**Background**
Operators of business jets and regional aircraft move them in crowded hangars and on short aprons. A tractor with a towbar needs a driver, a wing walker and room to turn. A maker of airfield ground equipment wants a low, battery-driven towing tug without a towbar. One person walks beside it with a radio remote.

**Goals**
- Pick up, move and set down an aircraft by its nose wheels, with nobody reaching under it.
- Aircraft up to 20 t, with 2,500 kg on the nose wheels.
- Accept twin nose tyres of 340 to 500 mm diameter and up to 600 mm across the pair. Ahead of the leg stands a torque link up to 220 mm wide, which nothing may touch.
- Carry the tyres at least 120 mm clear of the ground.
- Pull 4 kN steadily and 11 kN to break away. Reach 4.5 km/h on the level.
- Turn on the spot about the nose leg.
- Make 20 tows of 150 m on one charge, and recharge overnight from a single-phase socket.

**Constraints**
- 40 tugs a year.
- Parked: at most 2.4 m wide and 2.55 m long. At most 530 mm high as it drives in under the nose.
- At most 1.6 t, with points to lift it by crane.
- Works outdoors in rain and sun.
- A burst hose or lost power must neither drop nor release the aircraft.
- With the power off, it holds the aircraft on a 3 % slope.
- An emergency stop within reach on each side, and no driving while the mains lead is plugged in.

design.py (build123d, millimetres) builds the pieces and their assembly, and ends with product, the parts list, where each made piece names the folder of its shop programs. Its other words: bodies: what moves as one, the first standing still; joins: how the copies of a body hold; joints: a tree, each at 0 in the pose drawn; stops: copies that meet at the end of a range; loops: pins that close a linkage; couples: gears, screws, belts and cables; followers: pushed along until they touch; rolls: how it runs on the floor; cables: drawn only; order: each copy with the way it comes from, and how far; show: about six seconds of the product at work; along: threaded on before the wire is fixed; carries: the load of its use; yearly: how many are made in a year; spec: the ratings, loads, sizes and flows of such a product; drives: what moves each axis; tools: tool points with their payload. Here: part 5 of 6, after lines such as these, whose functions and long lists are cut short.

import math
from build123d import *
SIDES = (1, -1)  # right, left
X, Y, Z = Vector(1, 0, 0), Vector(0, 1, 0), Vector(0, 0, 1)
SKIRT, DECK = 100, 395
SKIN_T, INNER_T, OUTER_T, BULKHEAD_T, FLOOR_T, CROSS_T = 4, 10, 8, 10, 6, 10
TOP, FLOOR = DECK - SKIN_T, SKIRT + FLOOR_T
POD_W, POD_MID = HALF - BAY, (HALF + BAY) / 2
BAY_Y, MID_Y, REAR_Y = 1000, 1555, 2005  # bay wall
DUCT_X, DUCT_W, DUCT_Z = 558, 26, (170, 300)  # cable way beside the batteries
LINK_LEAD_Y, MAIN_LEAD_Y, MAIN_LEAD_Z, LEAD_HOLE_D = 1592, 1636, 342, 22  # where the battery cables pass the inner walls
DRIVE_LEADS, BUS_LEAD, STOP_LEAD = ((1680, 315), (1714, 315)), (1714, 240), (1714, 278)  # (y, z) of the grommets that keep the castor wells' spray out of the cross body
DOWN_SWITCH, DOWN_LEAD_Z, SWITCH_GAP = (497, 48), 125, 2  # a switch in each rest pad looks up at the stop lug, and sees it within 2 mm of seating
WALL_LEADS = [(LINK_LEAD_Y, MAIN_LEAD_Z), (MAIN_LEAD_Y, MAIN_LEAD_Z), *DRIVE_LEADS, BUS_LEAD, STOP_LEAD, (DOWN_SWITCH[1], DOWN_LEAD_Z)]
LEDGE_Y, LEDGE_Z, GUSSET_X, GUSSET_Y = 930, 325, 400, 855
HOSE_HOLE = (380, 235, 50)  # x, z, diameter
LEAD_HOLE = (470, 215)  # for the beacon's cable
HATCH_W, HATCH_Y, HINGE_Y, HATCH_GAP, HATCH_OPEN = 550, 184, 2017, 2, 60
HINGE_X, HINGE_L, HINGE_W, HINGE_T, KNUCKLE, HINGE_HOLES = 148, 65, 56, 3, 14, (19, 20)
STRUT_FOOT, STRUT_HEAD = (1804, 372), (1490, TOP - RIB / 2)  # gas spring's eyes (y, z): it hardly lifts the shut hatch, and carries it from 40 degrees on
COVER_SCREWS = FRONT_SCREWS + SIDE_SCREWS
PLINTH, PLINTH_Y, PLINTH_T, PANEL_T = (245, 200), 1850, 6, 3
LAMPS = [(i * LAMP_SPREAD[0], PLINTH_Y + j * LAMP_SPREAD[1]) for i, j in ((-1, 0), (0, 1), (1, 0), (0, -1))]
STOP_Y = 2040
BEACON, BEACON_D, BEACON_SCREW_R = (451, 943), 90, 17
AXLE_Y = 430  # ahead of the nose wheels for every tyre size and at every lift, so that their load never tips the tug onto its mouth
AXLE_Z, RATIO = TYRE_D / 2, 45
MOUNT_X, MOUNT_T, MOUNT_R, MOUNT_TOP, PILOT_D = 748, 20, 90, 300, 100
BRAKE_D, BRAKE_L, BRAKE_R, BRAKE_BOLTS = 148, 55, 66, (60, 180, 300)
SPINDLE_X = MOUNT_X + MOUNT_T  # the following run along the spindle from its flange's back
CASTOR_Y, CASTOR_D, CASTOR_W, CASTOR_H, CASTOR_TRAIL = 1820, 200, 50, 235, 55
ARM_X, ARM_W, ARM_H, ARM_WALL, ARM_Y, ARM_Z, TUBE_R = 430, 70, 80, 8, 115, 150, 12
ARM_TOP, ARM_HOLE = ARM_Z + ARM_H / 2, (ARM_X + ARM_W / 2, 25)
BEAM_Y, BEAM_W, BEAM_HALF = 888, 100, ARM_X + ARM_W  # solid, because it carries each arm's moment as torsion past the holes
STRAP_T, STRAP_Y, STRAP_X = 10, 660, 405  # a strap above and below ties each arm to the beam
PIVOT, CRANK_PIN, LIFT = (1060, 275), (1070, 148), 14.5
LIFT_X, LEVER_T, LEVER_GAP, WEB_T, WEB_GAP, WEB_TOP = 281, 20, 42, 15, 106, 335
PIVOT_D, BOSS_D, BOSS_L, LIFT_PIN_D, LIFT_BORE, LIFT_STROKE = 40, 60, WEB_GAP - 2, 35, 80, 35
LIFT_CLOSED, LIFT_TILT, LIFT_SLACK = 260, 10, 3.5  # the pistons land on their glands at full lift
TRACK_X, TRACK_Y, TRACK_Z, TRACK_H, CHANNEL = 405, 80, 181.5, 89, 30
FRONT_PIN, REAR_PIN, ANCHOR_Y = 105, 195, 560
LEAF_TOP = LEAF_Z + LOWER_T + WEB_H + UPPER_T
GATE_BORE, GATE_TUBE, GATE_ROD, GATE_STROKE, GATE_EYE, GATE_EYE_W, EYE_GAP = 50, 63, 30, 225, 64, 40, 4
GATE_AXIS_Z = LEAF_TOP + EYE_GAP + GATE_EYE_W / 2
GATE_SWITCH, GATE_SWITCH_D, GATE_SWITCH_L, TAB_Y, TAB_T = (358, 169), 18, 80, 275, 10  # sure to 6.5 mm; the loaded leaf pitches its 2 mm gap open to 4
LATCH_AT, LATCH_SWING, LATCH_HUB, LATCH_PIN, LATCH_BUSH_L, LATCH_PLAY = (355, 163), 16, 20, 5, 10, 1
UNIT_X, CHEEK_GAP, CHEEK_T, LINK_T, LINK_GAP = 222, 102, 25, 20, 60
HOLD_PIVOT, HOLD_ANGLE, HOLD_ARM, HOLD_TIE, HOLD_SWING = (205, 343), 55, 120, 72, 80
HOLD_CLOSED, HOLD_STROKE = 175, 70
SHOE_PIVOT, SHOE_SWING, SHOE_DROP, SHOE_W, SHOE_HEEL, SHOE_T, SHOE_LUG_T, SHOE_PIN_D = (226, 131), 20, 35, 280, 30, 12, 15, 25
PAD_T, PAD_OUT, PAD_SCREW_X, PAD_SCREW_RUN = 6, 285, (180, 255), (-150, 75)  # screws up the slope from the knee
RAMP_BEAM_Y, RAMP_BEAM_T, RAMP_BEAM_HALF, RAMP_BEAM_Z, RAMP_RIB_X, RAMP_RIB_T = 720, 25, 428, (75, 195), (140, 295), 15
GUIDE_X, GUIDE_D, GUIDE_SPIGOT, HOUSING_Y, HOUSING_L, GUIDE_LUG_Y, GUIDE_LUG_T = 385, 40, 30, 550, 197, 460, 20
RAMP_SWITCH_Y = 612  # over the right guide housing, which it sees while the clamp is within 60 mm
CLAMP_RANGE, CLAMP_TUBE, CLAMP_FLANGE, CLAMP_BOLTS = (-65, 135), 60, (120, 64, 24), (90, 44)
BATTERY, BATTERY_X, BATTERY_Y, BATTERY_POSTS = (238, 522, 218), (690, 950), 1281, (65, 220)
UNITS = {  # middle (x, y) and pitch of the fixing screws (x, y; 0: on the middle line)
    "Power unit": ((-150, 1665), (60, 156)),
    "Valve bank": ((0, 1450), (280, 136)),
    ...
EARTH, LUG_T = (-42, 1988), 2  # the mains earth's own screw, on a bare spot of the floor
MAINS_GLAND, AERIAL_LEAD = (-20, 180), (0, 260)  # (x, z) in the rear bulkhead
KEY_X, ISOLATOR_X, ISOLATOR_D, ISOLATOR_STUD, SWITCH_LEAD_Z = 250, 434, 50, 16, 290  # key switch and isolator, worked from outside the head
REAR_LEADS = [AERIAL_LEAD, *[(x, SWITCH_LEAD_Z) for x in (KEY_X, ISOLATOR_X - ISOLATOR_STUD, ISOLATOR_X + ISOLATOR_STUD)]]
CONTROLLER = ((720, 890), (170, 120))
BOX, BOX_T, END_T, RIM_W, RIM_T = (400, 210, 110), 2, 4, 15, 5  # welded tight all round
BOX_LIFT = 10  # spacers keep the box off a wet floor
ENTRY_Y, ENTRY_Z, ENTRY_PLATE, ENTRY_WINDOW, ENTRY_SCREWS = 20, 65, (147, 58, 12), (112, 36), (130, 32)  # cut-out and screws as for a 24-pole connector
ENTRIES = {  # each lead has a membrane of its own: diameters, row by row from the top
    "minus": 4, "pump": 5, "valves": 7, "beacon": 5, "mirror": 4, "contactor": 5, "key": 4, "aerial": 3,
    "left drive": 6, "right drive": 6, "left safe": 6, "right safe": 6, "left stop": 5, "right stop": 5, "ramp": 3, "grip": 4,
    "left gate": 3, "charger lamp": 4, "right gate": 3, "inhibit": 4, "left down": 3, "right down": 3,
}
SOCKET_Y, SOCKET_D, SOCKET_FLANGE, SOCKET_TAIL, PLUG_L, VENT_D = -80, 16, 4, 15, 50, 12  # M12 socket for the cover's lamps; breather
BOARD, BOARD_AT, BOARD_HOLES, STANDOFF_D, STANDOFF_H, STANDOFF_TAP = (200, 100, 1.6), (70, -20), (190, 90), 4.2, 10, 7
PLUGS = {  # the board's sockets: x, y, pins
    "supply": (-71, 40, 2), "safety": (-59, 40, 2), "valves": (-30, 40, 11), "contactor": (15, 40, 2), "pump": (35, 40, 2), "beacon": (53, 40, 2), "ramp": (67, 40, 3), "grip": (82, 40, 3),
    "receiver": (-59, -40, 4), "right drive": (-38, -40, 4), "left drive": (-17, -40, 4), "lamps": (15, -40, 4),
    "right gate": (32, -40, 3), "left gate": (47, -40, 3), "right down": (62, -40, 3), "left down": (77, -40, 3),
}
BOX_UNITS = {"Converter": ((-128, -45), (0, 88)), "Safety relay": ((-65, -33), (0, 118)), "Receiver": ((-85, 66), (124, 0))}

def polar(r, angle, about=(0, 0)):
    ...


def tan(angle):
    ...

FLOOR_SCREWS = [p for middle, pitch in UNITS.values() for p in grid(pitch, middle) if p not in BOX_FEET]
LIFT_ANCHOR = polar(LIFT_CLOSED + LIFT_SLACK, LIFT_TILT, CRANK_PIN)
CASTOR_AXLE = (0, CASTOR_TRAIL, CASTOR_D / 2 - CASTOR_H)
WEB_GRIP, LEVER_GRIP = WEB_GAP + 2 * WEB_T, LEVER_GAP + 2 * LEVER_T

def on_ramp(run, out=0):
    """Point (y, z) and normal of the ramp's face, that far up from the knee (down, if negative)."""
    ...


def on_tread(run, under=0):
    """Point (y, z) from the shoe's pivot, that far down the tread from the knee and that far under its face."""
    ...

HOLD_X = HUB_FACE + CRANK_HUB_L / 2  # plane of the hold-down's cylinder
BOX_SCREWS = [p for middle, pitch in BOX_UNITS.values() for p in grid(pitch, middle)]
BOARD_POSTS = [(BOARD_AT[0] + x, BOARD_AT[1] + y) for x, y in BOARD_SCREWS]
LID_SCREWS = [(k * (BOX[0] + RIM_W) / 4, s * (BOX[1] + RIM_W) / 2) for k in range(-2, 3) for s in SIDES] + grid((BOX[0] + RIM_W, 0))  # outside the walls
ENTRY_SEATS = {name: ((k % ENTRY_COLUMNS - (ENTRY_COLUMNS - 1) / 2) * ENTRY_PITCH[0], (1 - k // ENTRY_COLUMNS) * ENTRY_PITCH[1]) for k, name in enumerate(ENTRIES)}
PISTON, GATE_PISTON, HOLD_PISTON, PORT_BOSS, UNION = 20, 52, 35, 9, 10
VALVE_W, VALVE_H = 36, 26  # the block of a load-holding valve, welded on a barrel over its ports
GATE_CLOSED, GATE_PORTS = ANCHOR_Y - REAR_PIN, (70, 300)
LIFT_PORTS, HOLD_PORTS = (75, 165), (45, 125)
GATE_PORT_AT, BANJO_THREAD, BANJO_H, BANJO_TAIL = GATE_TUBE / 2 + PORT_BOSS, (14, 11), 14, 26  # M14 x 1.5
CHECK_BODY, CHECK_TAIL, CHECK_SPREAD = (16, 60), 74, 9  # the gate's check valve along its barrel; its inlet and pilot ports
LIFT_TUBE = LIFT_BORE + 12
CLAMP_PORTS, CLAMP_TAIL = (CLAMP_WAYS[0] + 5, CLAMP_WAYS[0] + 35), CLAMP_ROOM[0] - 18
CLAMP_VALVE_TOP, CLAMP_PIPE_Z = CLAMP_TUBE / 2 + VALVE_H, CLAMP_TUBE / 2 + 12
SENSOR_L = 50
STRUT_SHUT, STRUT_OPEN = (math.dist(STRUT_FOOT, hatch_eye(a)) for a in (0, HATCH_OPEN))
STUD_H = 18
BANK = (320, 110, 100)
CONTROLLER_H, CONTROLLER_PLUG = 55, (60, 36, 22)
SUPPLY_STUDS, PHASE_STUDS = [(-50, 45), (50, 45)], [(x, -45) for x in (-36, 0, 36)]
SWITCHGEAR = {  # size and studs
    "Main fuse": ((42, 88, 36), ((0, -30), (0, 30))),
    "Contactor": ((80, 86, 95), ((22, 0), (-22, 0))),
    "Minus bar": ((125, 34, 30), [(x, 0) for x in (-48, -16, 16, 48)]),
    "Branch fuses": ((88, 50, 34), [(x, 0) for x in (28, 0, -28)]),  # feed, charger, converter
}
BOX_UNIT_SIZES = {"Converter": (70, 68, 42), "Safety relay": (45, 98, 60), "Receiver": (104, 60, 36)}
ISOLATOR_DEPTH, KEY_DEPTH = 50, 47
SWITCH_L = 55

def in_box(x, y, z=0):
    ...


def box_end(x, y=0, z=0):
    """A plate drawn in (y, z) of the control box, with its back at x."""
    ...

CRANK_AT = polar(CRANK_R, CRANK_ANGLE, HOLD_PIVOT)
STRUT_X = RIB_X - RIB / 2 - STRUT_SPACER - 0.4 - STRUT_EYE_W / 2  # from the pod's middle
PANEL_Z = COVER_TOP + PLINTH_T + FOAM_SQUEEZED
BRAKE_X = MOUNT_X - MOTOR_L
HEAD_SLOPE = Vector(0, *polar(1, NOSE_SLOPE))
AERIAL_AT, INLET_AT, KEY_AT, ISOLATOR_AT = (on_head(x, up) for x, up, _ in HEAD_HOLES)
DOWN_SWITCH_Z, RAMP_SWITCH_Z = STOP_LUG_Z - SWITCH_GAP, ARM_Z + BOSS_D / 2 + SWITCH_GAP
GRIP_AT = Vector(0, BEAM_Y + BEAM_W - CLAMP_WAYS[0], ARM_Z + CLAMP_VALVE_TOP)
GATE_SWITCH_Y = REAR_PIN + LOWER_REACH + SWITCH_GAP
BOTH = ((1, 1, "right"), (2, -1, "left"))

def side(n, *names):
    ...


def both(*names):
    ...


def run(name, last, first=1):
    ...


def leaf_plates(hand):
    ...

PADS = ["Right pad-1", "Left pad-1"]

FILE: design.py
COVER_PLATES = ["Data plate-1", "Rating plate-1", "Warning plate-1", *run("Small plate", 2), *run("Notice plate", 4)]
GUIDE_LUGS = ["Guide lug-1", "Slotted lug-1"]
BOX_ENDS, BOX_INSERTS = ["Entry end-1", "Vent end-1"], run("Standoff", len(BOARD_POSTS)) + run("Box stud", len(BOX_SCREWS))
BODIES = {
    "frame": ["Centre floor-1"],
    "cradle": ["Cross beam-1", "Clamp barrel-1", *run("Clamp screw", 4), "Grip sensor-1", "Ramp tab-1", "Ramp switch-1", "Switch nut-3", *GUIDE_LUGS, *both("Pin keeper")[::2], *both("Eye ball")[1::2],
               *both("Corner strap", "Side arm", "Arm cap", "Arm grommet", "Lift lever", "Pivot boss", "Track block", "Inner strip", "Outer strip", "Track root", "Stop lug", "Anchor post", "Anchor lug", "Switch tab",
                     "Stop bolt", "Stop nut", "Pivot bush", "Lift rod pin", "Lift shim", "Lift rod circlip", "Gate switch", "Gate switch nut", "Guide rod", "Guide shim", "Guide circlip",
                     "Anchor pin", "Anchor shim", "Anchor circlip", "Latch bush")],
    "ramp": ["Ramp-1", "Ramp beam-1", "Clamp rod-1", "Clamp washer-1", "Clamp circlip-1", *PADS, *both("Pad screw", "Inner rib", "Outer rib", "Guide housing", "Guide bush")],
}
for n, s, hand in BOTH:
    BODIES.update({f"{hand} {body}": copies for body, copies in {
        "wheel": side(n, "Wheel hub", "Tyre", "Hub seal", "Bearing cup", "Reducer ring", "Reducer screw"),
        "rotor": side(n, "Motor rotor", "Sun key", "Brake key", "Brake disc", "Encoder ring", "Reducer sun"),
        "castor fork": side(n, "Castor fork"),
        "castor wheel": side(n, "Castor wheel"),
        "lift barrel": side(n, "Lift barrel", "Barrel bush"),
        "lift rod": side(n, "Lift rod", "Rod bush"),
        "latch": side(n, "Latch shaft", "Latch hook", "Latch weight", "Latch pin"),
        "gate barrel": side(n, "Gate barrel", "Gate valve", "Banjo union") + side(n, "Eye ring", "Grease nipple")[1::2],
        "gate rod": side(n, "Gate rod") + side(n, "Eye ring", "Grease nipple")[::2],
        "leaf": leaf_plates(hand) + side(n, "Leaf web", "Leaf gusset", "Cheek", "Stop block", "Cheek bush", "Front pin", "Rear pin", "Eye shim", "Track roller", "Roller bush", "Roller shim", "Roller circlip",
                                         "Shoe pin", "Shoe shim", "Shoe circlip") + [side(n, "Eye ball")[0], side(n, "Pin keeper")[1]],
        "shoe": side(n, "Shoe", "Shoe nose", "Shoe lug"),
        "arm": side(n, "Link", "Tie bar", "Roller axle", "Axle shim", "Axle circlip", "Inner roller", "Middle roller", "Outer roller", "Crank shaft", "Crank", "Cross pin", "Collar",
                    "Shaft shim", "Shaft circlip", "Crank pin", "Crank circlip", "Crank keeper"),
        "hold barrel": side(n, "Hold barrel"),
        "hold rod": side(n, "Hold rod"),
        "hatch": side(n, "Hatch", "Hatch rib", "Side rail", "Front rail", "Rail screw", "Moving hinge leaf", "Hinge screw", "Hinge nut", "Handle", "Handle screw", "Strip plate", "Upper strut screw", "Strut spacer") + side(n, "Strut nut")[1:],
        "strut tube": side(n, "Strut tube"),
        "strut rod": side(n, "Strut rod"),
    }.items()})
BODIES["left leaf"] += ["Leaf washer-1", "Leaf bolt-1"]


def joined(how, firsts, seconds):
    return [[a, b, how] for a in firsts for b in seconds]


# Steel is MAG-welded, aluminium TIG-welded. Screws without a lock nut are set with thread locker, and pins are greased.
JOINS = [
    *joined("weld", ["Centre floor-1"], ["Bay wall-1", "Mid bulkhead-1", "Rear bulkhead-1"]), ["Bay wall-1", "Ledge-1", "weld"],
    *joined("weld", ["Ramp-1", "Ramp beam-1"], both("Inner rib", "Outer rib")), *joined("weld", ["Ramp beam-1"], both("Guide housing")),
    ["Centre cover-1", "Lamp plinth-1", "weld"], *joined("glue", ["Centre cover-1"], COVER_PLATES), ["Clamp rod-1", "Clamp circlip-1", "snap"],
    *joined("weld", ["Bay wall-1"], both("Cover block")), ["Anchor post-1", "Ramp tab-1", "weld"],
    *joined("weld", ["Control box-1", "Box rim-1"], BOX_ENDS), ["Control box-1", "Box rim-1", "weld"], *joined("press", ["Control box-1"], BOX_INSERTS),
]
for n, s, hand in BOTH:
    JOINS += [join for how, firsts, seconds in (
        ("weld", side(n, "Inner wall"), ["Centre floor-1", "Bay wall-1", "Ledge-1", "Mid bulkhead-1", "Rear bulkhead-1", "Centre skin-1", *side(n, "Rest pad", "Latch peg", "Gutter")]),
        ("weld", side(n, "Inner wall", "Gutter"), side(n, "Gutter block")),
        ("weld", side(n, "Inner wall", "Outer wall"), side(n, "Pod floor", "Pod bulkhead", "Castor shelf", "Nose skin", "Head skin")),
        ("weld", side(n, "Hatch seat"), side(n, "Inner wall", "Pod bulkhead")),
        ("weld", side(n, "Lift web"), ["Centre floor-1", "Bay wall-1", "Mid bulkhead-1"]),
        ("weld", side(n, "Pod floor"), side(n, "Battery post")),
        ("weld", side(n, "Inner wall", "Pod floor"), side(n, "Battery frame")),
        ("weld", side(n, "Castor shelf"), side(n, "Strut lug", "Sling lug")),
        ("weld", side(n, "Outer wall"), side(n, "Cleat")),
        ("weld", side(n, "Motor mount"), side(n, "Carrier side")),
        ("weld", side(n, "Front foot"), side(n, "Carrier side")[:1]),
        ("weld", side(n, "Rear foot"), side(n, "Carrier side")[1:]),
        ("press", side(n, "Wheel hub"), side(n, "Tyre", "Bearing cup", "Hub seal")),
        ("weld", ["Cross beam-1"], side(n, "Side arm", "Lift lever")),
        ("weld", ["Cross beam-1", *side(n, "Side arm")], side(n, "Corner strap")),
        ("weld", side(n, "Lift lever"), side(n, "Pivot boss")),
        ("weld", side(n, "Side arm"), side(n, "Track block", "Arm cap", "Anchor post") + [GUIDE_LUGS[n - 1]]),
        ("weld", side(n, "Track block"), side(n, "Inner strip", "Stop lug")),
        ("weld", side(n, "Track root"), side(n, "Inner strip", "Outer strip")),
        ("weld", side(n, "Outer strip"), side(n, "Switch tab")),
        ("weld", side(n, "Anchor post"), side(n, "Anchor lug")),
        ("press", side(n, "Pivot boss"), side(n, "Pivot bush")),
        ("press", side(n, "Guide housing"), side(n, "Guide bush")),
        ("weld", side(n, "Leaf web"), leaf_plates(hand) + side(n, "Cheek", "Leaf gusset")),
        ("weld", side(n, "Leaf gusset"), leaf_plates(hand)),
        ("weld", side(n, "Shoe"), side(n, "Shoe lug", "Shoe nose")),
        ("weld", side(n, "Crank shaft"), side(n, "Crank")),
        ("weld", side(n, "Crank")[1:], side(n, "Crank keeper")),
        ("weld", side(n, "Lift lever")[1:], side(n, "Pin keeper")[:1]),
        ("weld", side(n, "Cheek")[:1], side(n, "Pin keeper")[1:]),
        ("press", side(n, "Crank shaft"), side(n, "Cross pin")),
        ("press", side(n, "Lift barrel"), side(n, "Barrel bush")),
        ("press", side(n, "Lift rod"), side(n, "Rod bush")),
        ("press", side(n, "Side arm"), side(n, "Latch bush")),
        ("press", side(n, "Latch shaft"), side(n, "Latch pin")),
        ("press", side(n, "Track roller")[:1], side(n, "Roller bush")[:2]),
        ("press", side(n, "Track roller")[1:], side(n, "Roller bush")[2:]),
        ("press", side(n, "Gate rod"), side(n, "Eye ring")[:1]),
        ("press", side(n, "Gate barrel"), side(n, "Eye ring")[1:]),
        ("press", side(n, "Rear pin"), side(n, "Eye ball")[:1]),
        ("weld", side(n, "Hatch"), side(n, "Hatch rib")),
        ("glue", side(n, "Hatch"), side(n, "Strip plate")),
    ) for join in joined(how, firsts, seconds)]
    for name, lug, clips_on_it in (
        ("Anchor pin", f"Anchor lug-{n}", side(n, "Anchor circlip")), ("Front pin", leaf_plates(hand)[0], side(n, "Roller circlip")[:1]), ("Rear pin", leaf_plates(hand)[0], side(n, "Roller circlip")[1:]),
    ):
        JOINS += joined("press", side(n, name), [lug]) + joined("snap", side(n, name), clips_on_it)
    for name, clip in (("Lift rod pin", "Lift rod circlip"), ("Guide rod", "Guide circlip"), ("Shoe pin", "Shoe circlip"), ("Crank pin", "Crank circlip"), ("Roller axle", "Axle circlip"), ("Crank shaft", "Shaft circlip")):
        JOINS += joined("snap", side(n, name), side(n, clip))
    for cheek, stop_block, bush in zip(*(side(n, name) for name in ("Cheek", "Stop block", "Cheek bush"))):
        JOINS += [[cheek, stop_block, "weld"], [cheek, bush, "press"]]


def hinge(name, on, moves, at, axis, span=None, **more):
    return {"name": name, "type": "hinge", "on": on, "moves": moves, "at": list(at), "axis": list(axis), **({"range": list(span)} if span else {}), **more}


def slide(name, on, moves, at, axis, span, **more):
    return {**hinge(name, on, moves, at, axis, span, **more), "type": "slide"}


def cylinder(name, on, barrel_body, rod_body, x, anchor, head, swing, stroke, **more):
    """The two joints of a cylinder that is pinned at both ends."""
    heading = Vector(0, head[0] - anchor[0], head[1] - anchor[1]).normalized()
    return [hinge(f"{name} swing", on, barrel_body, (x, *anchor), X, swing), slide(f"{name} stroke", barrel_body, rod_body, (x, *head), heading, stroke, **more)]


HOLD_OUT = math.dist(SHOE_PIVOT, CRANK_AT) - HOLD_CLOSED
JOINTS = [hinge("lift", "frame", "cradle", (0, *PIVOT), -X, (0, LIFT)), slide("clamp", "cradle", "ramp", (0, RAMP_BEAM_Y, ARM_Z), Y, CLAMP_RANGE)]
LOOPS, COUPLES, FOLLOWERS, STOPS = [], [], [], []
# Oil: 200 bar to lift, and 40 to lower, which sets 1.8 kN on each stop bolt; 100 bar for the clamp and to shut the gates, 60 bar to open them; 80 bar and the accumulator for the hold-downs.
# Lift, clamp and gate cylinders each hold their load by a valve on the port itself, so a burst hose lets nothing go; from 2 degrees of lift the latches hold the gates without oil.
# Oil that warms in a shut gate's cylinder leaves through the thermal relief in its check valve, and through the shutting line to the tank
DRIVES = [
    {"joint": "lift", "by": ["Lift barrel-1", "Lift rod-1"], "rated": 20000, "peak": 22000, "speed": 2.5},  # the rating is that of both cylinders together
    {"joint": "clamp", "by": ["Clamp barrel-1", "Clamp rod-1"], "rated": 15000, "peak": 19000, "speed": 40},
]
for n, s, hand in BOTH:
    axle, castor, strut_x = (s * SPINDLE_X, AXLE_Y, AXLE_Z), Vector(s * POD_MID, CASTOR_Y, CASTOR_H), s * POD_MID + STRUT_X
    front_roller, rear_roller = side(n, "Track roller")
    JOINTS += [
        hinge(f"{hand} wheel", "frame", f"{hand} wheel", axle, X),
        hinge(f"{hand} rotor", "frame", f"{hand} rotor", axle, X),
        hinge(f"{hand} swivel", "frame", f"{hand} castor fork", castor, Z),
        hinge(f"{hand} castor", f"{hand} castor fork", f"{hand} castor wheel", castor + Vector(CASTOR_AXLE), X),
        *cylinder(f"{hand} lift", "frame", f"{hand} lift barrel", f"{hand} lift rod", s * LIFT_X, LIFT_ANCHOR, CRANK_PIN, (-3, 3), (-LIFT_SLACK, LIFT_STROKE - LIFT_SLACK)),
        hinge(f"{hand} latch", "cradle", f"{hand} latch", (s * ARM_HOLE[0], *LATCH_AT), -X, (0, LATCH_SWING)),
        hinge(f"{hand} gate swing", "cradle", f"{hand} gate barrel", (s * TRACK_X, ANCHOR_Y, GATE_AXIS_Z), Z * s, (-0.5, 9)),
        slide(f"{hand} gate", f"{hand} gate barrel", f"{hand} gate rod", (s * TRACK_X, REAR_PIN, GATE_AXIS_Z), -Y, (0, GATE_STROKE)),
        hinge(f"{hand} leaf", f"{hand} gate rod", f"{hand} leaf", (s * TRACK_X, REAR_PIN, LEAF_TOP), Z * s, (-1, 95)),
        hinge(f"{hand} shoe", f"{hand} leaf", f"{hand} shoe", (s * UNIT_X, *SHOE_PIVOT), X, (0, SHOE_SWING), holds_by="load"),
        hinge(f"{hand} hold-down", f"{hand} leaf", f"{hand} arm", (s * UNIT_X, *HOLD_PIVOT), -X, (0, HOLD_SWING)),
        *cylinder(f"{hand} hold", f"{hand} leaf", f"{hand} hold barrel", f"{hand} hold rod", s * HOLD_X, SHOE_PIVOT, CRANK_AT, (-4, 2), (-HOLD_OUT, HOLD_STROKE - HOLD_OUT)),
        hinge(f"{hand} hatch", "frame", f"{hand} hatch", (s * POD_MID, HINGE_Y, DECK + KNUCKLE / 2), -X, (0, HATCH_OPEN), holds_by=side(n, "Strut tube", "Strut rod")),
        *cylinder(f"{hand} strut", "frame", f"{hand} strut tube", f"{hand} strut rod", strut_x, STRUT_FOOT, STRUT_HEAD, (-82, 0), (0, STRUT_OPEN - STRUT_SHUT)),
    ]
    LOOPS += [{"between": bodies, "at": list(at), "axis": list(X)} for bodies, at in (
        ([f"{hand} lift rod", "cradle"], (s * LIFT_X, *CRANK_PIN)), ([f"{hand} hold rod", f"{hand} arm"], (s * HOLD_X, *CRANK_AT)), ([f"{hand} strut rod", f"{hand} hatch"], (strut_x, *STRUT_HEAD)))]
    COUPLES.append({"follows": f"{hand} rotor", "drive": f"{hand} wheel", "ratio": -RATIO, "between": side(n, "Reducer sun", "Reducer ring"), "unit": True})
    FOLLOWERS += [{"joint": f"{hand} gate swing", "between": [rear_roller, *side(n, "Outer strip")], "toward": -1}, {"joint": f"{hand} leaf", "between": [front_roller, *side(n, "Inner strip")], "toward": 1},
                  {"joint": f"{hand} latch", "between": side(n, "Latch weight", "Latch peg"), "toward": 1}]
    STOPS += [{"joint": "lift", "at": 0, "between": side(n, "Stop bolt", "Rest pad")},
              {"joint": "lift", "at": LIFT, "between": side(n, "Lift rod", "Lift barrel")},
              {"joint": f"{hand} latch", "at": LATCH_SWING, "between": side(n, "Latch hook", "Track root")},
              {"joint": f"{hand} hatch", "at": HATCH_OPEN, "between": side(n, "Strut rod", "Strut tube")},
              *[{"joint": f"{hand} shoe", "at": at, "between": side(n, "Shoe", "Cheek")[:2]} for at in (0, SHOE_SWING)]]
    DRIVES += [
        {"joint": f"{hand} wheel", "by": side(n, "Motor stator", "Motor rotor"), "rated": 405, "peak": 1035, "speed": 510, "brake": True},  # both wheels pull 4.9 kN, and 12.5 kN to break away
        {"joint": f"{hand} gate", "by": side(n, "Gate barrel", "Gate rod"), "rated": 10000, "peak": 12000, "speed": 25},
        {"joint": f"{hand} hold-down", "by": side(n, "Hold barrel", "Hold rod"), "rated": 180, "peak": 190, "speed": 30},
    ]


def put(copies, way=None, travel=60, **more):
    return {"put": list(copies), **({"from": list(way), "travel": travel} if way is not None else {}), **more}


def by_path(copies, *moves, **more):
    return {"put": list(copies), "path": [list(move) for move in moves], **more}


def one_by_one(copies, ways, travel=60):
    return [put([copy], way, travel) for copy, way in zip(copies, ways)]


def sides_in(*names, travel=60, way=1):
    """The right side's copies come in from the right, then the left's from the left."""
    return [put(side(n, *names), X * s * way, travel) for n, s, _ in BOTH]


def group(name, *steps):
    return {"group": name, "steps": list(steps)}


def each_side(steps):
    return [step for where in BOTH for step in steps(*where)]


FRAME_STEPS = [
    put(["Centre floor-1"]), put(["Bay wall-1"], -Y), put(both("Lift web"), Z, 300), put(["Mid bulkhead-1", "Rear bulkhead-1"], Z, 300), put(["Ledge-1"], -Y),
    *sides_in("Inner wall"), put(both("Gutter", "Cover block"), Z), put(both("Gutter block"), Z), put(both("Rest pad"), -Z), *sides_in("Latch peg", way=-1),
    *sides_in("Pod floor", "Castor shelf"), put(both("Battery frame"), Z, 320),
    put(both("Battery post", "Strut lug", "Sling lug", "Pod bulkhead"), Z, 320), put(both("Hatch seat"), Z),
    *sides_in("Outer wall"), put(both("Cleat"), Z, 320), put(both("Nose skin"), Z - Y, 100), put(both("Head skin"), Z + Y, 100), put(["Centre skin-1"], Z + Y, 100),
]


def drive_module(n, s, hand):
    out, cups, cones = X * s, side(n, "Bearing cup"), side(n, "Bearing cone")
    return [
        group(f"{hand} carrier", put(side(n, "Motor mount")), *one_by_one(side(n, "Carrier side"), (-Y, Y)), put(side(n, "Front foot", "Rear foot"), -out)),
        group(f"{hand} hub", put(side(n, "Wheel hub")), put(side(n, "Tyre"), out, 150), put([cups[0], cones[0]], -out), put(side(n, "Hub seal"), -out), put([cups[1], cones[1]], out)),
        group(f"{hand} motor", put(side(n, "Motor stator", "Motor rotor")), put(side(n, "Sun key", "Brake key"), Z, 100),
              put(side(n, "Brake body", "Brake disc"), -out, 100), put(side(n, "Encoder body", "Encoder ring"), -out), put(side(n, "Brake screw"), -out, 100)),
        group(f"{hand} drive", put([f"@{hand} carrier"]), put(side(n, "Spindle"), out, 330), put(side(n, "Spindle screw"), out, 330),
              put([f"@{hand} hub"], out, 300), put(side(n, "Spindle nut"), out, 200), put(side(n, "Reducer ring", "Reducer carrier", "Reducer sun"), out, 160), put(side(n, "Reducer screw"), out, 160),
              put([f"@{hand} motor"], -out, 500), put(side(n, "Motor screw"), -out, 240)),
        put([f"@{hand} drive"], -Z, 420), put(side(n, "Foot bolt"), -out), put(side(n, "Cleat bolt"), -Y, 30),
        put(side(n, "Castor plate", "Castor fork", "Castor wheel"), -Z, 160), put(side(n, "Castor screw"), -Z, 160),
    ]

def latch_steps(n, s, hand):
    out, across, (hook_pin, weight_pin) = X * s, (0, *polar(1, 90 + LATCH_SWING)), side(n, "Latch pin")
    return [*one_by_one(side(n, "Latch bush"), (-out, out), 20), group(f"{hand} hook", put(side(n, "Latch shaft")), put(side(n, "Latch hook"), -out, 30), put([hook_pin], across)),
            put([f"@{hand} hook"], -out, 100), put(side(n, "Latch weight"), out, 30), put([weight_pin], across)]


CRADLE_STEPS = [
    *[group(f"{hand} fork", put(side(n, "Pivot boss")), *one_by_one(side(n, "Lift lever"), (X * -s, X * s)), put(side(n, "Pin keeper")[:1], X * s)) for n, s, hand in BOTH],
    group("cradle frame", put(["Cross beam-1"]), put(both("Side arm"), -Y), put(both("Arm cap"), -Y), put(both("Corner strap")[::2], -Z), put(both("Corner strap")[1::2], Z),
          put(["@right fork", "@left fork"], Y + Z), put(both("Track block", "Anchor post"), Z),
          *one_by_one(GUIDE_LUGS, (-X, X)), *sides_in("Anchor lug", way=-1), put(both("Stop lug"), -Y), put(both("Inner strip"), Z, 100), *sides_in("Track root", way=-1), put(both("Outer strip"), Z, 100),
          put(both("Switch tab"), Y), put(["Ramp tab-1"], -X)),
    group("ramp frame", put(["Ramp beam-1"]), put(both("Guide housing"), -Y), put(both("Inner rib", "Outer rib"), Z - Y), put(["Ramp-1"], Z - Y)),
    group("ramp", put(["@ramp frame"]), put(both("Guide bush")[::2], -Y), put(both("Guide bush")[1::2], Y), put(PADS, Z - Y),
          *[put(both("Pad screw")[k::2], (0, *on_ramp(PAD_SCREW_RUN[k])[1]), 30) for k in (0, 1)]),
    group("cradle", put(["@cradle frame"]), put(both("Pivot bush")[::3], -X), put(both("Pivot bush")[1:3], X), put(both("Stop nut"), Z), put(both("Stop bolt"), Z, 100), *each_side(latch_steps),
          put(both("Gate switch"), Y, 90), put(both("Gate switch nut"), Y, 30),
          put(both("Anchor pin"), -Z, 200), put(both("Arm grommet"), -Y, 15),
          by_path(["@ramp"], Y * 85, Z * 400), put(both("Guide rod"), Y, 540), put(both("Guide shim"), -Y, 20), put(both("Guide circlip"), -Y, 20), put(["Ramp switch-1"], Z), put(["Switch nut-3"], Z)),
    by_path(["@cradle"], Y * -260, Z * 400, turn={"at": [0, *PIVOT], "axis": list(-X), "angle": 5}),
    by_path(["Clamp barrel-1", "Clamp rod-1"], Y * 300, Z * 300), put(run("Clamp screw", 4), Y, 100), put(["Grip sensor-1"], Z),
    *[by_path([copy], Y * -10, Z * -150) for copy in ("Clamp washer-1", "Clamp circlip-1")],
]


def lift_steps(n, s, hand):
    out = X * s
    way_in = out * (WEB_GRIP + 4), Z * 300
    return [group(f"{hand} lift cylinder", put(side(n, "Lift barrel", "Lift rod")), *one_by_one(side(n, "Barrel bush", "Rod bush"), (-out, out, out))),
            by_path(side(n, "Pivot pin"), *way_in), by_path([f"@{hand} lift cylinder"], Y * 70, Z * 300), by_path(side(n, "Lift anchor pin"), *way_in), put(side(n, "Lock screw"), out, 30),
            by_path(side(n, "Lift rod pin"), *way_in), put(side(n, "Lift shim"), -out, 30), put(side(n, "Lift rod circlip"), -out, 30)]


def leaf_steps(n, s, hand):
    out, top, bottom = X * s, *leaf_plates(hand)
    tip_roller, shaft_roller = side(n, "Middle roller")
    return [
        group(f"{hand} leaf frame", put([bottom]), put(side(n, "Leaf web"), Z), put(side(n, "Leaf gusset"), Z, 100), put([top], Z), put(side(n, "Cheek"), Y), put(side(n, "Stop block"), Z), put(side(n, "Pin keeper")[1:], -out)),
        group(f"{hand} shoe", put(side(n, "Shoe")), put(side(n, "Shoe nose"), Y), put(side(n, "Shoe lug"), Z)),
        group(f"{hand} crank", put(side(n, "Crank shaft")), *one_by_one(side(n, "Crank"), (-out, out), 220), put(side(n, "Crank keeper"), out)),
        group(f"{hand} arm", put(side(n, "Tie bar")), *one_by_one(side(n, "Link"), (-out, out)), put([tip_roller], Z), put(side(n, "Roller axle"), out, 200),
              put(side(n, "Inner roller"), -out), put(side(n, "Outer roller"), out, 100), put(side(n, "Axle shim"), out, 30), *one_by_one(side(n, "Axle circlip"), (-out, out), 30)),
        group(f"{hand} leaf", put([f"@{hand} leaf frame"]), *one_by_one(side(n, "Cheek bush"), (-out, out)), put([f"@{hand} arm"], Y, 150), put([shaft_roller], -Y, 150),
              put([f"@{hand} crank"], out, 220), put(side(n, "Cross pin"), (0, *polar(1, HOLD_ANGLE - 90)), 80), put(side(n, "Collar"), -out), put(side(n, "Shaft shim"), -out, 30), put(side(n, "Shaft circlip"), -out, 30),
              put([f"@{hand} shoe"], -Z, 100), put(side(n, "Hold barrel", "Hold rod"), Y, 80), put(side(n, "Shoe pin"), -out, 220), put(side(n, "Shoe shim"), out, 30), put(side(n, "Shoe circlip"), out, 30),
              put(side(n, "Crank pin"), out), put(side(n, "Crank circlip"), Y, 30)),
        group(f"{hand} gate cylinder", put(side(n, "Gate barrel", "Gate rod")), *[put(bearing, Z * -s, 40) for bearing in zip(side(n, "Eye ring"), side(n, "Eye ball"))],
              put(side(n, "Banjo union", "Gate valve"), out, 30), *one_by_one(side(n, "Grease nipple"), (-out, Y), 30)),
    ]


GATE_STEPS = [
    *[group(f"roller {k}", put([f"Track roller-{k}"]), *one_by_one(run("Roller bush", 2 * k, 2 * k - 1), (-Z, Z), 30)) for k in range(1, 5)], put([f"@roller {k}" for k in range(1, 5)], Z, 100),
    put(["@right leaf", "@left leaf"], -Y, 500), put(both("Front pin", "Eye shim") + both("Anchor shim")[::2] + ["Leaf washer-1"], Z, 150), put(["Leaf bolt-1"], Z, 150),
    put(["@right gate cylinder", "@left gate cylinder"], Z, 150), put(both("Rear pin") + both("Anchor shim")[1::2], Z, 200), put(both("Anchor circlip"), Z),
    put(both("Roller shim"), -Z, 20), put(both("Roller circlip"), -Z, 20),
]

GROMMETS = run("Wall grommet", 2 * len(WALL_LEADS) + 1 + len(REAR_LEADS))
ELECTRIC_STEPS = [
    put(both("Lift switch"), -Z), put(both("Switch nut"), -Z), put(both("Battery", "Motor controller"), Z, 320), put(both("Battery bar", "Controller screw"), Z, 300), put(both("Battery screw"), Z, 100),
    group("valves", put(["Valve bank-1"]), put(["Accumulator-1"], -Y, 30)),
    group("box", put(["Control box-1"]), *one_by_one(BOX_ENDS, (X, -X)), put(["Box rim-1"], Z)),
    group("controls", put(["@box"]), put(BOX_INSERTS, -Z, 20), put(["Cable entry-1", "Lamp socket-1"], X, 20), put(["Breather-1"], -X, 20), by_path(["Socket nut-1"], X * -20, Z * 120), put(run("Entry screw", 4), X, 20),
          put([f"{name}-1" for name in BOX_UNITS], Z, 120), put(["Control board-1"], Z, 120), put(run("Box nut", len(BOX_SCREWS)) + run("Board screw", len(BOARD_POSTS)), Z, 120),
          *[put([f"Seal ring-{k}", f"Seal lip-{k}"], Z, 120) for k in range(1, 5)]),
    put(["@valves"], Z, 320), put(run("Box spacer", 4), Z, 320), put(["@controls"], Z, 320), put([f"{name}-1" for name in UNITS if name not in ("Valve bank", "Control box")], Z, 320), put(run("Floor screw", len(FLOOR_SCREWS)) + run("Box screw", 4), Z, 320),
    put(["Lid gasket-1"], Z, 200), put(["Control lid-1"], Z, 200), put(run("Lid screw", len(LID_SCREWS)), Z, 200), put(["Lamp plug-1"], X, 20), put(["Earth lug-1"], Z, 320), put(["Earth screw-1"], Z, 320),
    put(["Aerial-1", "Mains inlet-1", "Key switch-1", "Isolator-1"], HEAD_SLOPE, 80), put(["Aerial nut-1", "Inlet nut-1", "Key nut-1", "Isolator nut-1"], -HEAD_SLOPE, 70),
    put(GROMMETS[:len(WALL_LEADS)], X, 20), put(GROMMETS[len(WALL_LEADS):2 * len(WALL_LEADS)], -X, 20), put([GROMMETS[2 * len(WALL_LEADS)]], Y, 20),
    by_path(GROMMETS[-len(REAR_LEADS):], Y * 40, Z * -300), by_path(["Mains gland-1"], Y * 30, Z * -200),
    *[put(side(n, "Stop body", "Stop head"), Z) for n, _, _ in BOTH], put(both("Stop ring"), -Z),
]


def hatch_steps(n, s, hand):
    low_nut, high_nut = side(n, "Strut nut")
    below = Y * 150, Z * -300
    return [
        put(side(n, "Strut washer"), Z), put(side(n, "Strut tube", "Strut rod"), Z), put(side(n, "Lower strut screw"), X, 45), put([low_nut], -X, 30),
        group(f"{hand} lid", put(side(n, "Hatch")), put(side(n, "Hatch rib"), -Z)),
        group(f"{hand} hatch", put([f"@{hand} lid"]), put(side(n, "Handle", "Strip plate"), Z), put(side(n, "Handle screw"), -Z), put(side(n, "Side rail", "Front rail"), -Z), put(side(n, "Rail screw"), Z),
              *[put(leaves, Z) for leaves in zip(side(n, "Fixed hinge leaf"), side(n, "Moving hinge leaf"))], put(side(n, "Hinge screw"), Z), put(side(n, "Hinge nut"), -Z)),
        put([f"@{hand} hatch"], Z, 200), put(side(n, "Skin screw"), Z), put(side(n, "Skin nut"), -Z),
        by_path(side(n, "Strut spacer"), Z * -25, *below), by_path(side(n, "Upper strut screw"), X * -80, *below), by_path([high_nut], X * 20, *below),
    ]


COVER_STEPS = [
    group("cover sheet", put(["Centre cover-1"]), put(["Lamp plinth-1"], Z)),
    group("cover", put(["@cover sheet"]), put(["Panel gasket-1"], Z), put(["Lamp panel-1", *run("Handle", 6, 5), *COVER_PLATES], Z), put(run("Panel screw", 4), Z), put(run("Handle screw", 12, 9), -Z),
          *[put([f"Lamp body-{k}", f"Lamp dome-{k}"], Z) for k in range(1, len(LAMPS) + 1)], put(run("Lamp nut", len(LAMPS)), -Z)),
    put(["@cover"], Z, 100), put(run("Cover screw", len(COVER_SCREWS)), Z),
]


def both_hands(joint, value):
    return {f"{hand} {joint}": value for _, _, hand in BOTH}



def cable(d, finish, *corners):
    """A cable through corners, which are rounded; they lie on the frame, or on the body last named before them."""
    body, spots = "frame", []
    for corner in corners:
        if isinstance(corner, str):
            body = corner
        else:
            spots.append((body, Vector(corner)))
    ways = [(b - a).normalized() for (_, a), (_, b) in zip(spots, spots[1:])]
    through = [(*spots[0], ways[0])]
    for (body, corner), before, after in zip(spots[1:], ways, ways[1:]):
        cut = 3.4 * d * tan(before.get_angle(after) / 2)
        through += [(body, corner - before * cut, before), (body, corner + after * cut, after)] if cut > 1 else [(body, corner, after)]
    through.append((*spots[-1], ways[-1]))
    return {"d": d, "finish": finish, "through": [[body, list(point), list(way)] for body, point, way in through]}


def hanging(first, second):
    """One hose, which hangs free between the end of its first run and the start of its second."""
    return {**first, "through": first["through"] + second["through"]}


def hop(start, height, end):
    """Up from one terminal, across and down on another."""
    return [start, (*start[:2], height), (*end[:2], height), end]


def stud(name, k):
    (x, y), (size, points) = UNITS[name][0], SWITCHGEAR[name]
    return x + points[k][0], y + points[k][1], FLOOR + size[2] + STUD_H


def plug(name):
    x, y, _ = PLUGS[name]
    return tuple(in_box(BOARD_AT[0] + x, BOARD_AT[1] + y, STANDOFF_H + BOARD[2] + 9).position)


def terminal(name, x, y):
    middle = BOX_UNITS[name][0]
    return tuple(in_box(middle[0] + x, middle[1] + y, BOX_UNIT_SIZES[name][2]).position)


def into_box(name, corners, end):
    """A lead that runs on from its last corner, down in front of the control box and through its own membrane."""
    across, up = ENTRY_SEATS[name]
    face, y, z = box_end(BOX[0] / 2 + ENTRY_PLATE[2], ENTRY_Y + across, ENTRY_Z + up).position
    riser, height = face + 37 - up, corners[-1][2]
    drop = [(riser, y, height), (riser, y, z)] if height > z else [(face + 20, y, z)]
    return cable(ENTRIES[name], SIGNAL, *corners, *drop, (face - 45, y, z), (*end[:2], max(z, end[2] + 28)), end)


PLUS, MINUS, PHASE, SIGNAL, HOSE = "red rubber", "black rubber", "orange rubber", "black rubber", "black rubber"
MAIN_D, PHASE_D, HOSE_D, HOLD_HOSE_D = 11, 9, 10, 8  # 35 and 16 mm2; DN5 and DN4 for 250 bar
EARTH_WIRE = "#9bbf30 rubber"
POST_Y, POST_Z = BATTERY_Y + BATTERY_POSTS[1], FLOOR + BATTERY[2] + 12
POSTS = sorted(s * x + e * BATTERY_POSTS[0] for s in SIDES for x in BATTERY_X for e in SIDES)  # minus and plus in turn, from the left
BANK_AT, PUMP_AT = UNITS["Valve bank"][0], UNITS["Power unit"][0]
PUMP_STUDS = [(PUMP_AT[0] + 244, PUMP_AT[1] + e * 20, FLOOR + 197) for e in SIDES]
CHARGER_END = [(UNITS["Charger"][0][0] + 107.5, UNITS["Charger"][0][1] + e * 20, FLOOR + 50) for e in SIDES]
CHARGER_MAINS, INLET_END = (UNITS["Charger"][0][0] - 107.5, UNITS["Charger"][0][1], FLOOR + 50), INLET_AT - HEAD_SLOPE * 40
CHARGER_EARTH = (CHARGER_MAINS[0], CHARGER_MAINS[1] + 35, FLOOR + 30)
CHARGER_INHIBIT, CHARGER_LAMP = ((CHARGER_MAINS[0], CHARGER_MAINS[1] - dy, FLOOR + 60) for dy in (30, 50))
INLET_CONTACT, CHARGER_CONTACT = INLET_END + X * 16, (*CHARGER_INHIBIT[:2], CHARGER_INHIBIT[2] + 14)
ISOLATOR_IN, ISOLATOR_OUT = (tuple(ISOLATOR_AT + X * (e * ISOLATOR_STUD) - HEAD_SLOPE * (ISOLATOR_DEPTH + STUD_H / 2) + Z * 4) for e in SIDES)
KEY_IN, KEY_OUT = ([KEY_AT + X * (3 * e) - HEAD_SLOPE * depth for depth in (KEY_DEPTH, KEY_DEPTH + 40)] + [(KEY_X + 3 * e, y, SWITCH_LEAD_Z) for y in (2050, 1965)] for e in SIDES)
LAMP_ENDS = [(x, y, PANEL_Z + PANEL_T - 40) for x, y in LAMPS]
BOX_Z = FLOOR + BOX_LIFT + BOX[2] - 16
PLUG_END, SOCKET_END = (box_end(BOX[0] / 2 + x, SOCKET_Y, ENTRY_Z).position for x in (SOCKET_FLANGE + PLUG_L, -SOCKET_TAIL))

# Supply rails:
#   230 V, 5 A: mains inlet; the charger. Its earth has a screw of its own on the frame, from which both poles of the battery are insulated.
#   48 V, 160 A: four 12 V 200 Ah batteries in series, fuse, isolator, contactor; two motor controllers (60 A each, 150 A for seconds) and the pump (65 A, while the tug stands).
#     The charger (30 A) and the key switch (10 A) hang on branch fuses ahead of the contactor, so the tug charges with its key off. The charger lights the front lamp.
#   48 V key, 10 A: key switch; the converter, and both controllers' key inputs, through which they precharge before the board closes the contactor.
#   24 V, 10 A: converter; control board, receiver, safety relay, three lamps, beacon, five proximity switches and the grip sensor.
#   24 V safe, 8 A: safety relay; contactor coil, pump relay and eight valve coils, each switched by the board, and both brakes.
#     Both clamp coils and the coil that opens the gates hang behind a relay on the board, which the left lift switch works by wire.
#     Both stop buttons, the receiver, the charger's inhibit contact (open while mains is on the inlet) and, in series with it, the inlet's own contact (open while a plug is in) open the relay; it resets only if the contactor's mirror contact shows that this has opened.
#     A five-core cable runs from the relay to each controller: key line, both safe-torque-off channels, and the brake's supply and return. A stop cuts torque and drops the brakes without software.
#   5 V, 0.3 A: the board's regulator; processor and CAN. Each motor controller drives its motor's three phases, switches its brake and reads its encoder.
# The clamp closes until the grip sensor reads the pressure set for the aircraft, 15 to 60 bar; 69 would wedge the full nose load upward.
# The board lifts only with both gates shut, the ramp switch made and the grip held, and stops lowering at the lift switches. It moves the clamp or opens the gates only while
# the right lift switch sees the seated cradle, and the left one has closed the relay; a broken lead reads as raised. It reads every valve coil and the relay back, and drops the contactor on a mismatch.
# Studs wear rubber boots; looms and hoses are tied to the frame and run in spiral guard where they pass plates
CABLES = [
    *[cable(MAIN_D, MINUS, (POSTS[k] + 4, POST_Y, POST_Z), (POSTS[k + 1] - 4, POST_Y, POST_Z)) for k in (1, 5)],
    cable(MAIN_D, MINUS, (POSTS[3], POST_Y + 4, POST_Z), (POSTS[3], LINK_LEAD_Y, MAIN_LEAD_Z), (POSTS[4], LINK_LEAD_Y, MAIN_LEAD_Z), (POSTS[4], POST_Y + 4, POST_Z)),
    cable(MAIN_D, PLUS, (POSTS[7], POST_Y + 4, POST_Z), (POSTS[7], MAIN_LEAD_Y, MAIN_LEAD_Z), (stud("Main fuse", 0)[0], MAIN_LEAD_Y, MAIN_LEAD_Z), (*stud("Main fuse", 0)[:2], 320), stud("Main fuse", 0)),
    cable(MAIN_D, MINUS, (POSTS[0], POST_Y + 4, POST_Z), (POSTS[0], MAIN_LEAD_Y, MAIN_LEAD_Z), (130, MAIN_LEAD_Y, MAIN_LEAD_Z), (*stud("Minus bar", 0)[:2], MAIN_LEAD_Z), stud("Minus bar", 0)),
    cable(MAIN_D, PLUS, *hop(stud("Main fuse", 1), SWITCH_LEAD_Z, ISOLATOR_IN)),
    cable(MAIN_D, PLUS, ISOLATOR_OUT, (*ISOLATOR_OUT[:2], SWITCH_LEAD_Z), (ISOLATOR_OUT[0], 1965, SWITCH_LEAD_Z), (*stud("Contactor", 0)[:2], SWITCH_LEAD_Z), stud("Contactor", 0)),
    cable(MAIN_D, PLUS, PUMP_STUDS[0], (200, *PUMP_STUDS[0][1:]), (*stud("Contactor", 1)[:2], PUMP_STUDS[0][2]), stud("Contactor", 1)),
    cable(MAIN_D, MINUS, PUMP_STUDS[1], (200, *PUMP_STUDS[1][1:]), (*stud("Minus bar", 1)[:2], PUMP_STUDS[1][2]), stud("Minus bar", 1)),
    *[cable(6, colour, end, (end[0] + 30, *end[1:]), *hop((end[0] + 30, *end[1:]), 250, to)[1:]) for colour, end, to in zip((PLUS, MINUS), CHARGER_END, (stud("Branch fuses", 1), stud("Minus bar", 0)))],
    cable(MAIN_D, PLUS, *hop(stud("Contactor", 0), 262, stud("Branch fuses", 0))),
    cable(8, SIGNAL, INLET_END, INLET_END - HEAD_SLOPE * 35, *[(MAINS_GLAND[0], y, MAINS_GLAND[1]) for y in (2070, 1975)], (MAINS_GLAND[0], *CHARGER_MAINS[1:]), CHARGER_MAINS),
    cable(4, EARTH_WIRE, CHARGER_EARTH, (EARTH[0] + 16, *CHARGER_EARTH[1:]), (EARTH[0] + 16, EARTH[1], CHARGER_EARTH[2]), (EARTH[0] + 16, EARTH[1], FLOOR + LUG_T)),
    cable(4, SIGNAL, *KEY_IN, (*stud("Branch fuses", 2)[:2], SWITCH_LEAD_Z), stud("Branch fuses", 2)),
    into_box("key", KEY_OUT, terminal("Converter", -20, 22)),
    cable(4, SIGNAL, *hop(terminal("Converter", -20, 28), BOX_Z + 8, terminal("Safety relay", -12, -20))),
    into_box("inhibit", [CHARGER_INHIBIT, (-15, *CHARGER_INHIBIT[1:])], terminal("Safety relay", -12, 26)),
    # The inlet's contact is looped into the charger's; its lead shares the aerial's grommet
    cable(3, SIGNAL, INLET_CONTACT, INLET_CONTACT - HEAD_SLOPE * 35, *[(AERIAL_LEAD[0] - 4.5, y, AERIAL_LEAD[1]) for y in (2060, 1990)], (-8, *CHARGER_CONTACT[1:]), CHARGER_CONTACT),
    into_box("charger lamp", [CHARGER_LAMP, (-15, *CHARGER_LAMP[1:])], tuple(SOCKET_END + Vector(3, 0, SOCKET_D / 2))),
    into_box("mirror", [(UNITS["Contactor"][0][0], UNITS["Contactor"][0][1] - 25, z) for z in (FLOOR + 95, 245)], terminal("Safety relay", -12, 12)),
    into_box("minus", [stud("Minus bar", 1), (*stud("Minus bar", 1)[:2], 240), (230, 1800, 240)], terminal("Converter", -20, 8)),
    into_box("contactor", [(*UNITS["Contactor"][0], FLOOR + 95), (*UNITS["Contactor"][0], 280)], plug("contactor")),
    into_box("pump", [(PUMP_AT[0] + 195, PUMP_AT[1], FLOOR + 185), (PUMP_AT[0] + 195, PUMP_AT[1], 318)], plug("pump")),
    into_box("valves", [(BANK_AT[0] + 26, BANK_AT[1], FLOOR + BANK[2] + 50), (BANK_AT[0] + 26, BANK_AT[1], 325), (-10, 1700, 325)], plug("valves")),
    into_box("beacon", [(*BEACON, LEDGE_Z + CROSS_T), (*BEACON, 270), (LEAD_HOLE[0], BAY_Y - 30, LEAD_HOLE[1]), (LEAD_HOLE[0], 1100, LEAD_HOLE[1]), (LEAD_HOLE[0], 1450, 315), (LEAD_HOLE[0], 1600, 315), (200, 1780, 330)],
             plug("beacon")),
    into_box("ramp", ["cradle", *[(GUIDE_X, RAMP_SWITCH_Y, RAMP_SWITCH_Z + z) for z in (SWITCH_L, SWITCH_L + 18)], (430, 640, 255), (496, 680, 222), (496, 800, 235), (420, 900, 238),
                      "frame", (HOSE_HOLE[0] + 8, 975, 250), (HOSE_HOLE[0] + 8, 1100, 250), (425, 1400, 346), (425, 1600, 346), (150, 1780, 346)], plug("ramp")),
    hanging(cable(ENTRIES["grip"], SIGNAL, "cradle", GRIP_AT + Z * SENSOR_L, GRIP_AT + Z * (SENSOR_L + 50), GRIP_AT + Vector(0, -50, SENSOR_L + 50)),
            into_box("grip", [(-100, 1180, 352), (-100, 1780, 352)], plug("grip"))),
    # All four lamps share one loom, the cover's only tie. Its loop lets the cover be lifted 0.8 m and unplugged.
    cable(6, SIGNAL, LAMP_ENDS[2], (*LAMPS[2], 305), (380, LAMPS[2][1], 305), (380, 1895, 305), (40, 1895, 305), (40, PLUG_END.Y, 305), (40, PLUG_END.Y, PLUG_END.Z), PLUG_END),
    cable(5, SIGNAL, SOCKET_END, SOCKET_END - X * 40, (*plug("lamps")[:2], SOCKET_END.Z), plug("lamps")),
    *[cable(4, SIGNAL, *hop(LAMP_ENDS[k], 342, (LAMP_ENDS[after][0] - 6, *LAMP_ENDS[after][1:]))) for k, after in ((3, 0), (0, 1), (1, 2))],
    into_box("aerial", [tuple(AERIAL_AT - HEAD_SLOPE * 14), tuple(AERIAL_AT - HEAD_SLOPE * 60), *[(AERIAL_LEAD[0], y, AERIAL_LEAD[1]) for y in (2060, 1980)]], terminal("Receiver", 40, 15)),
    cable(5, SIGNAL, *hop(terminal("Converter", 20, 22), BOX_Z, plug("supply"))),
    cable(4, SIGNAL, *hop(terminal("Converter", 20, -20), BOX_Z, terminal("Safety relay", 0, -35))),
    cable(4, SIGNAL, *hop(terminal("Receiver", 0, 0), BOX_Z, terminal("Safety relay", -12, 38))),
    cable(5, SIGNAL, *hop(terminal("Safety relay", 10, 0), BOX_Z, plug("safety"))),
    cable(5, SIGNAL, *hop(terminal("Receiver", 40, -15), BOX_Z + 8, plug("receiver"))),
    *[cable(12, HOSE, *hop((PUMP_AT[0] + e * 25, PUMP_AT[1] - 30, FLOOR + 176), 326, (BANK_AT[0] + e * 130, BANK_AT[1] + 30, FLOOR + BANK[2]))) for e in SIDES],
    *[cable(HOSE_D, HOSE, (x, BANK_AT[1] - BANK[1] / 2, ARM_Z), (x, 1355, ARM_Z), (x + 45, 1300, 215),
            "cradle", *[(across, BEAM_Y + BEAM_W - port, ARM_Z + CLAMP_PIPE_Z) for across in (x, VALVE_W / 2 + UNION)]) for x, port in zip((105, 135), CLAMP_PORTS)],
]
for n, s, hand in BOTH:
    (x, y), top, bank_side = (s * CONTROLLER[0][0], CONTROLLER[0][1]), FLOOR + CONTROLLER_H, s * BANK[0] / 2
    duct, socket_z, over = s * DUCT_X, top + CONTROLLER_PLUG[2], 300 + 14 * n
    for colour, source, (dx, dy), lead in zip((PLUS, MINUS), (stud("Contactor", 1), stud("Minus bar", 4 - n)), SUPPLY_STUDS, DRIVE_LEADS):
        z, high = 272 - dx / 4, lead[1] if s > 0 else 328
        CABLES.append(cable(MAIN_D, colour, source, (*source[:2], high), (s * 450, *lead), (s * 605, *lead), (duct, 1595, z), (duct, y + dy, z), (x + dx, y + dy, z), (x + dx, y + dy, top + STUD_H)))
    for dx, dy in PHASE_STUDS:
        lane = s * (MOUNT_X - 65) + dx / 2
        CABLES.append(cable(PHASE_D, PHASE, (x + dx, y + dy, top + STUD_H), (x + dx, y + dy, 268), (lane, AXLE_Y + 205, 268), (lane, AXLE_Y + 35, 268)))
    for at, radius, lane in ((BRAKE_X - 30, BRAKE_D / 2, 640), (BRAKE_X - BRAKE_L - 11, 29, 625)):
        end = (s * (lane + 70), y, socket_z)
        CABLES.append(cable(5, SIGNAL, (s * at, AXLE_Y, AXLE_Z + radius), (s * at, AXLE_Y, 280), (s * lane, AXLE_Y + 115, 280), (s * lane, 800, 280), (*end[:2], 280), end))
    (bus_y, bus_z), (stop_y, stop_z), banjo_x = BUS_LEAD, STOP_LEAD, s * (TRACK_X + GATE_PORT_AT + BANJO_H / 2)
    low, high = bus_z - 3.5, bus_z + 3.5
    CABLES += [
        into_box(f"{hand} drive", [(x + s * 18, y, socket_z), (x + s * 18, y, low), (duct, y + 60, low), (duct, bus_y, low), (s * 498, bus_y, low), (s * 498, 1765, over), (s * 150, 1790, over)], plug(f"{hand} drive")),
        into_box(f"{hand} safe", [(x + s * 4, y, socket_z), (x + s * 4, y, high), (duct, y + 60, high), (duct, bus_y, high), (s * 488, bus_y, high), (s * 488, 1765, over + 22), (s * 150, 1820, over + 22)],
                 terminal("Safety relay", 12, -6 - 12 * n)),
        into_box(f"{hand} stop", [(s * POD_MID, STOP_Y, DECK - 47), (s * POD_MID, STOP_Y, 305), (s * POD_MID, stop_y, 305), (s * 600, stop_y, stop_z + 2), (s * 470, stop_y, stop_z + 2), (s * 400, 1775, over + 10)],
                 terminal("Safety relay", 12, 50 - 12 * n)),
        into_box(f"{hand} gate", ["cradle", *[(s * GATE_SWITCH[0], GATE_SWITCH_Y + GATE_SWITCH_L + dy, GATE_SWITCH[1]) for dy in (0, 30)], (s * 420, 385, 205), (s * 496, 430, 193), (s * 496, 760, 193), (s * 496, 820, 225),
                                  (s * 410, 900, 228), "frame", (s * HOSE_HOLE[0], 975, 250), (s * HOSE_HOLE[0], 1100, 250), (s * 415, 1400, 340), (s * 415, 1600, 340), (s * 150, 1770, 340)], plug(f"{hand} gate")),
        into_box(f"{hand} down", [(s * DOWN_SWITCH[0], DOWN_SWITCH[1], DOWN_SWITCH_Z - SWITCH_L), *[(s * across, DOWN_SWITCH[1], DOWN_LEAD_Z) for across in (DOWN_SWITCH[0], 562)], (s * 562, 140, 250), (s * 562, 205, 250),
                                  (s * 618, 228, 293), (s * 618, 700, 293), (duct, 900, 200), (duct, 1600, 200), (duct, stop_y, stop_z - 3), (s * 460, stop_y, stop_z - 3), (s * 380, 1760, over - 10)], plug(f"{hand} down")),
        cable(6, "zinc steel", f"{hand} gate barrel", *[(banjo_x, ANCHOR_Y - GATE_PORTS[1] + CHECK_TAIL + dy, GATE_AXIS_Z + CHECK_SPREAD) for dy in (0, 35)],
              *[(banjo_x, ANCHOR_Y - GATE_PORTS[0] - BANJO_TAIL - dy, GATE_AXIS_Z) for dy in (35, 0)]),  # the check valve's pilot pipe
    ]
    for k in (0, 1):
        heading = Vector(0, *polar(1, 180 + LIFT_TILT))
        port = Vector(s * LIFT_X, *LIFT_ANCHOR) + heading * LIFT_PORTS[k] + heading.cross(X) * (LIFT_TUBE / 2 + VALVE_H + UNION)
        bend, lane = port + heading.cross(X) * (45 + 40 * k), BANK_AT[1] - 15 + 30 * k
        CABLES.append(cable(HOSE_D, HOSE, f"{hand} lift barrel", port, bend, "frame", (s * LIFT_X, lane, bend.Z), (s * LIFT_X, lane, 188), (bank_side, lane, 188)))
        tail = Vector(banjo_x, ANCHOR_Y - GATE_PORTS[k] + (BANJO_TAIL, CHECK_TAIL)[k], GATE_AXIS_Z - CHECK_SPREAD * k)
        lane, hole, track, drop = BANK_AT[1] - 40 + 26 * k, s * (HOSE_HOLE[0] + 16 * k - 8), s * (472 + 13 * k), ((114, 730), (34, 490))[k]
        CABLES.append(cable(HOSE_D, HOSE, f"{hand} gate barrel", tail, tail + Y * drop[0], "cradle", *[(track, along, ARM_TOP + STRAP_T + 7) for along in (drop[1], 800)], (s * 400 + s * 13 * k, 900, 215),
                            "frame", (hole, 975, 230), (hole, 1060, 230), (s * 390, lane, 145), (bank_side, lane, 145)))
        heading = Vector(0, CRANK_AT[0] - SHOE_PIVOT[0], CRANK_AT[1] - SHOE_PIVOT[1]).normalized()
        port = Vector(s * HOLD_X, *SHOE_PIVOT) + heading * HOLD_PORTS[k] - heading.cross(X) * (20 + PORT_BOSS + UNION / 2) - Z * 8
        z, y, way, lane = 134 + 9 * k, port.Y - 22 * k, s * (ARM_HOLE[0] + 12 * k - 6), BANK_AT[1] + 12 + 26 * k
        down = [(port.X, port.Y, port.Z - 10), (port.X, y, port.Z - 55)] * k  # the upper hose steps in front of the lower one
        # Clipped under the leaf's rear corner, the hose lies in a U of 220 mm when the gate is shut, and needs 185 mm when it is open.
        CABLES.append(hanging(cable(HOLD_HOSE_D, HOSE, f"{hand} hold barrel", port, f"{hand} leaf", *down, (port.X, y, z), (s * 392, y, z), (s * 392, y - 30, z)),
                              cable(HOLD_HOSE_D, HOSE, "cradle", (s * 424, 60, z), (s * 456, 60, z), (s * 456, 200, z), (way, 850, ARM_Z), (way, 960, ARM_Z),
                                    "frame", (way, 1100, ARM_Z), (s * 490, 1250, 145), (s * 450, lane, 145), (bank_side, lane, 145))))

# Twin nose tyres of 340 to 500 mm are wedged between shoes and ramp; those of 450 mm stand here, with the clamp at 35.
NOSE_WHEEL, NOSE_LOAD = (0, 470, 225), 25000
SHOE_SEAT = Vector(UNIT_X, *SHOE_PIVOT) + Vector(0, *on_tread(42))
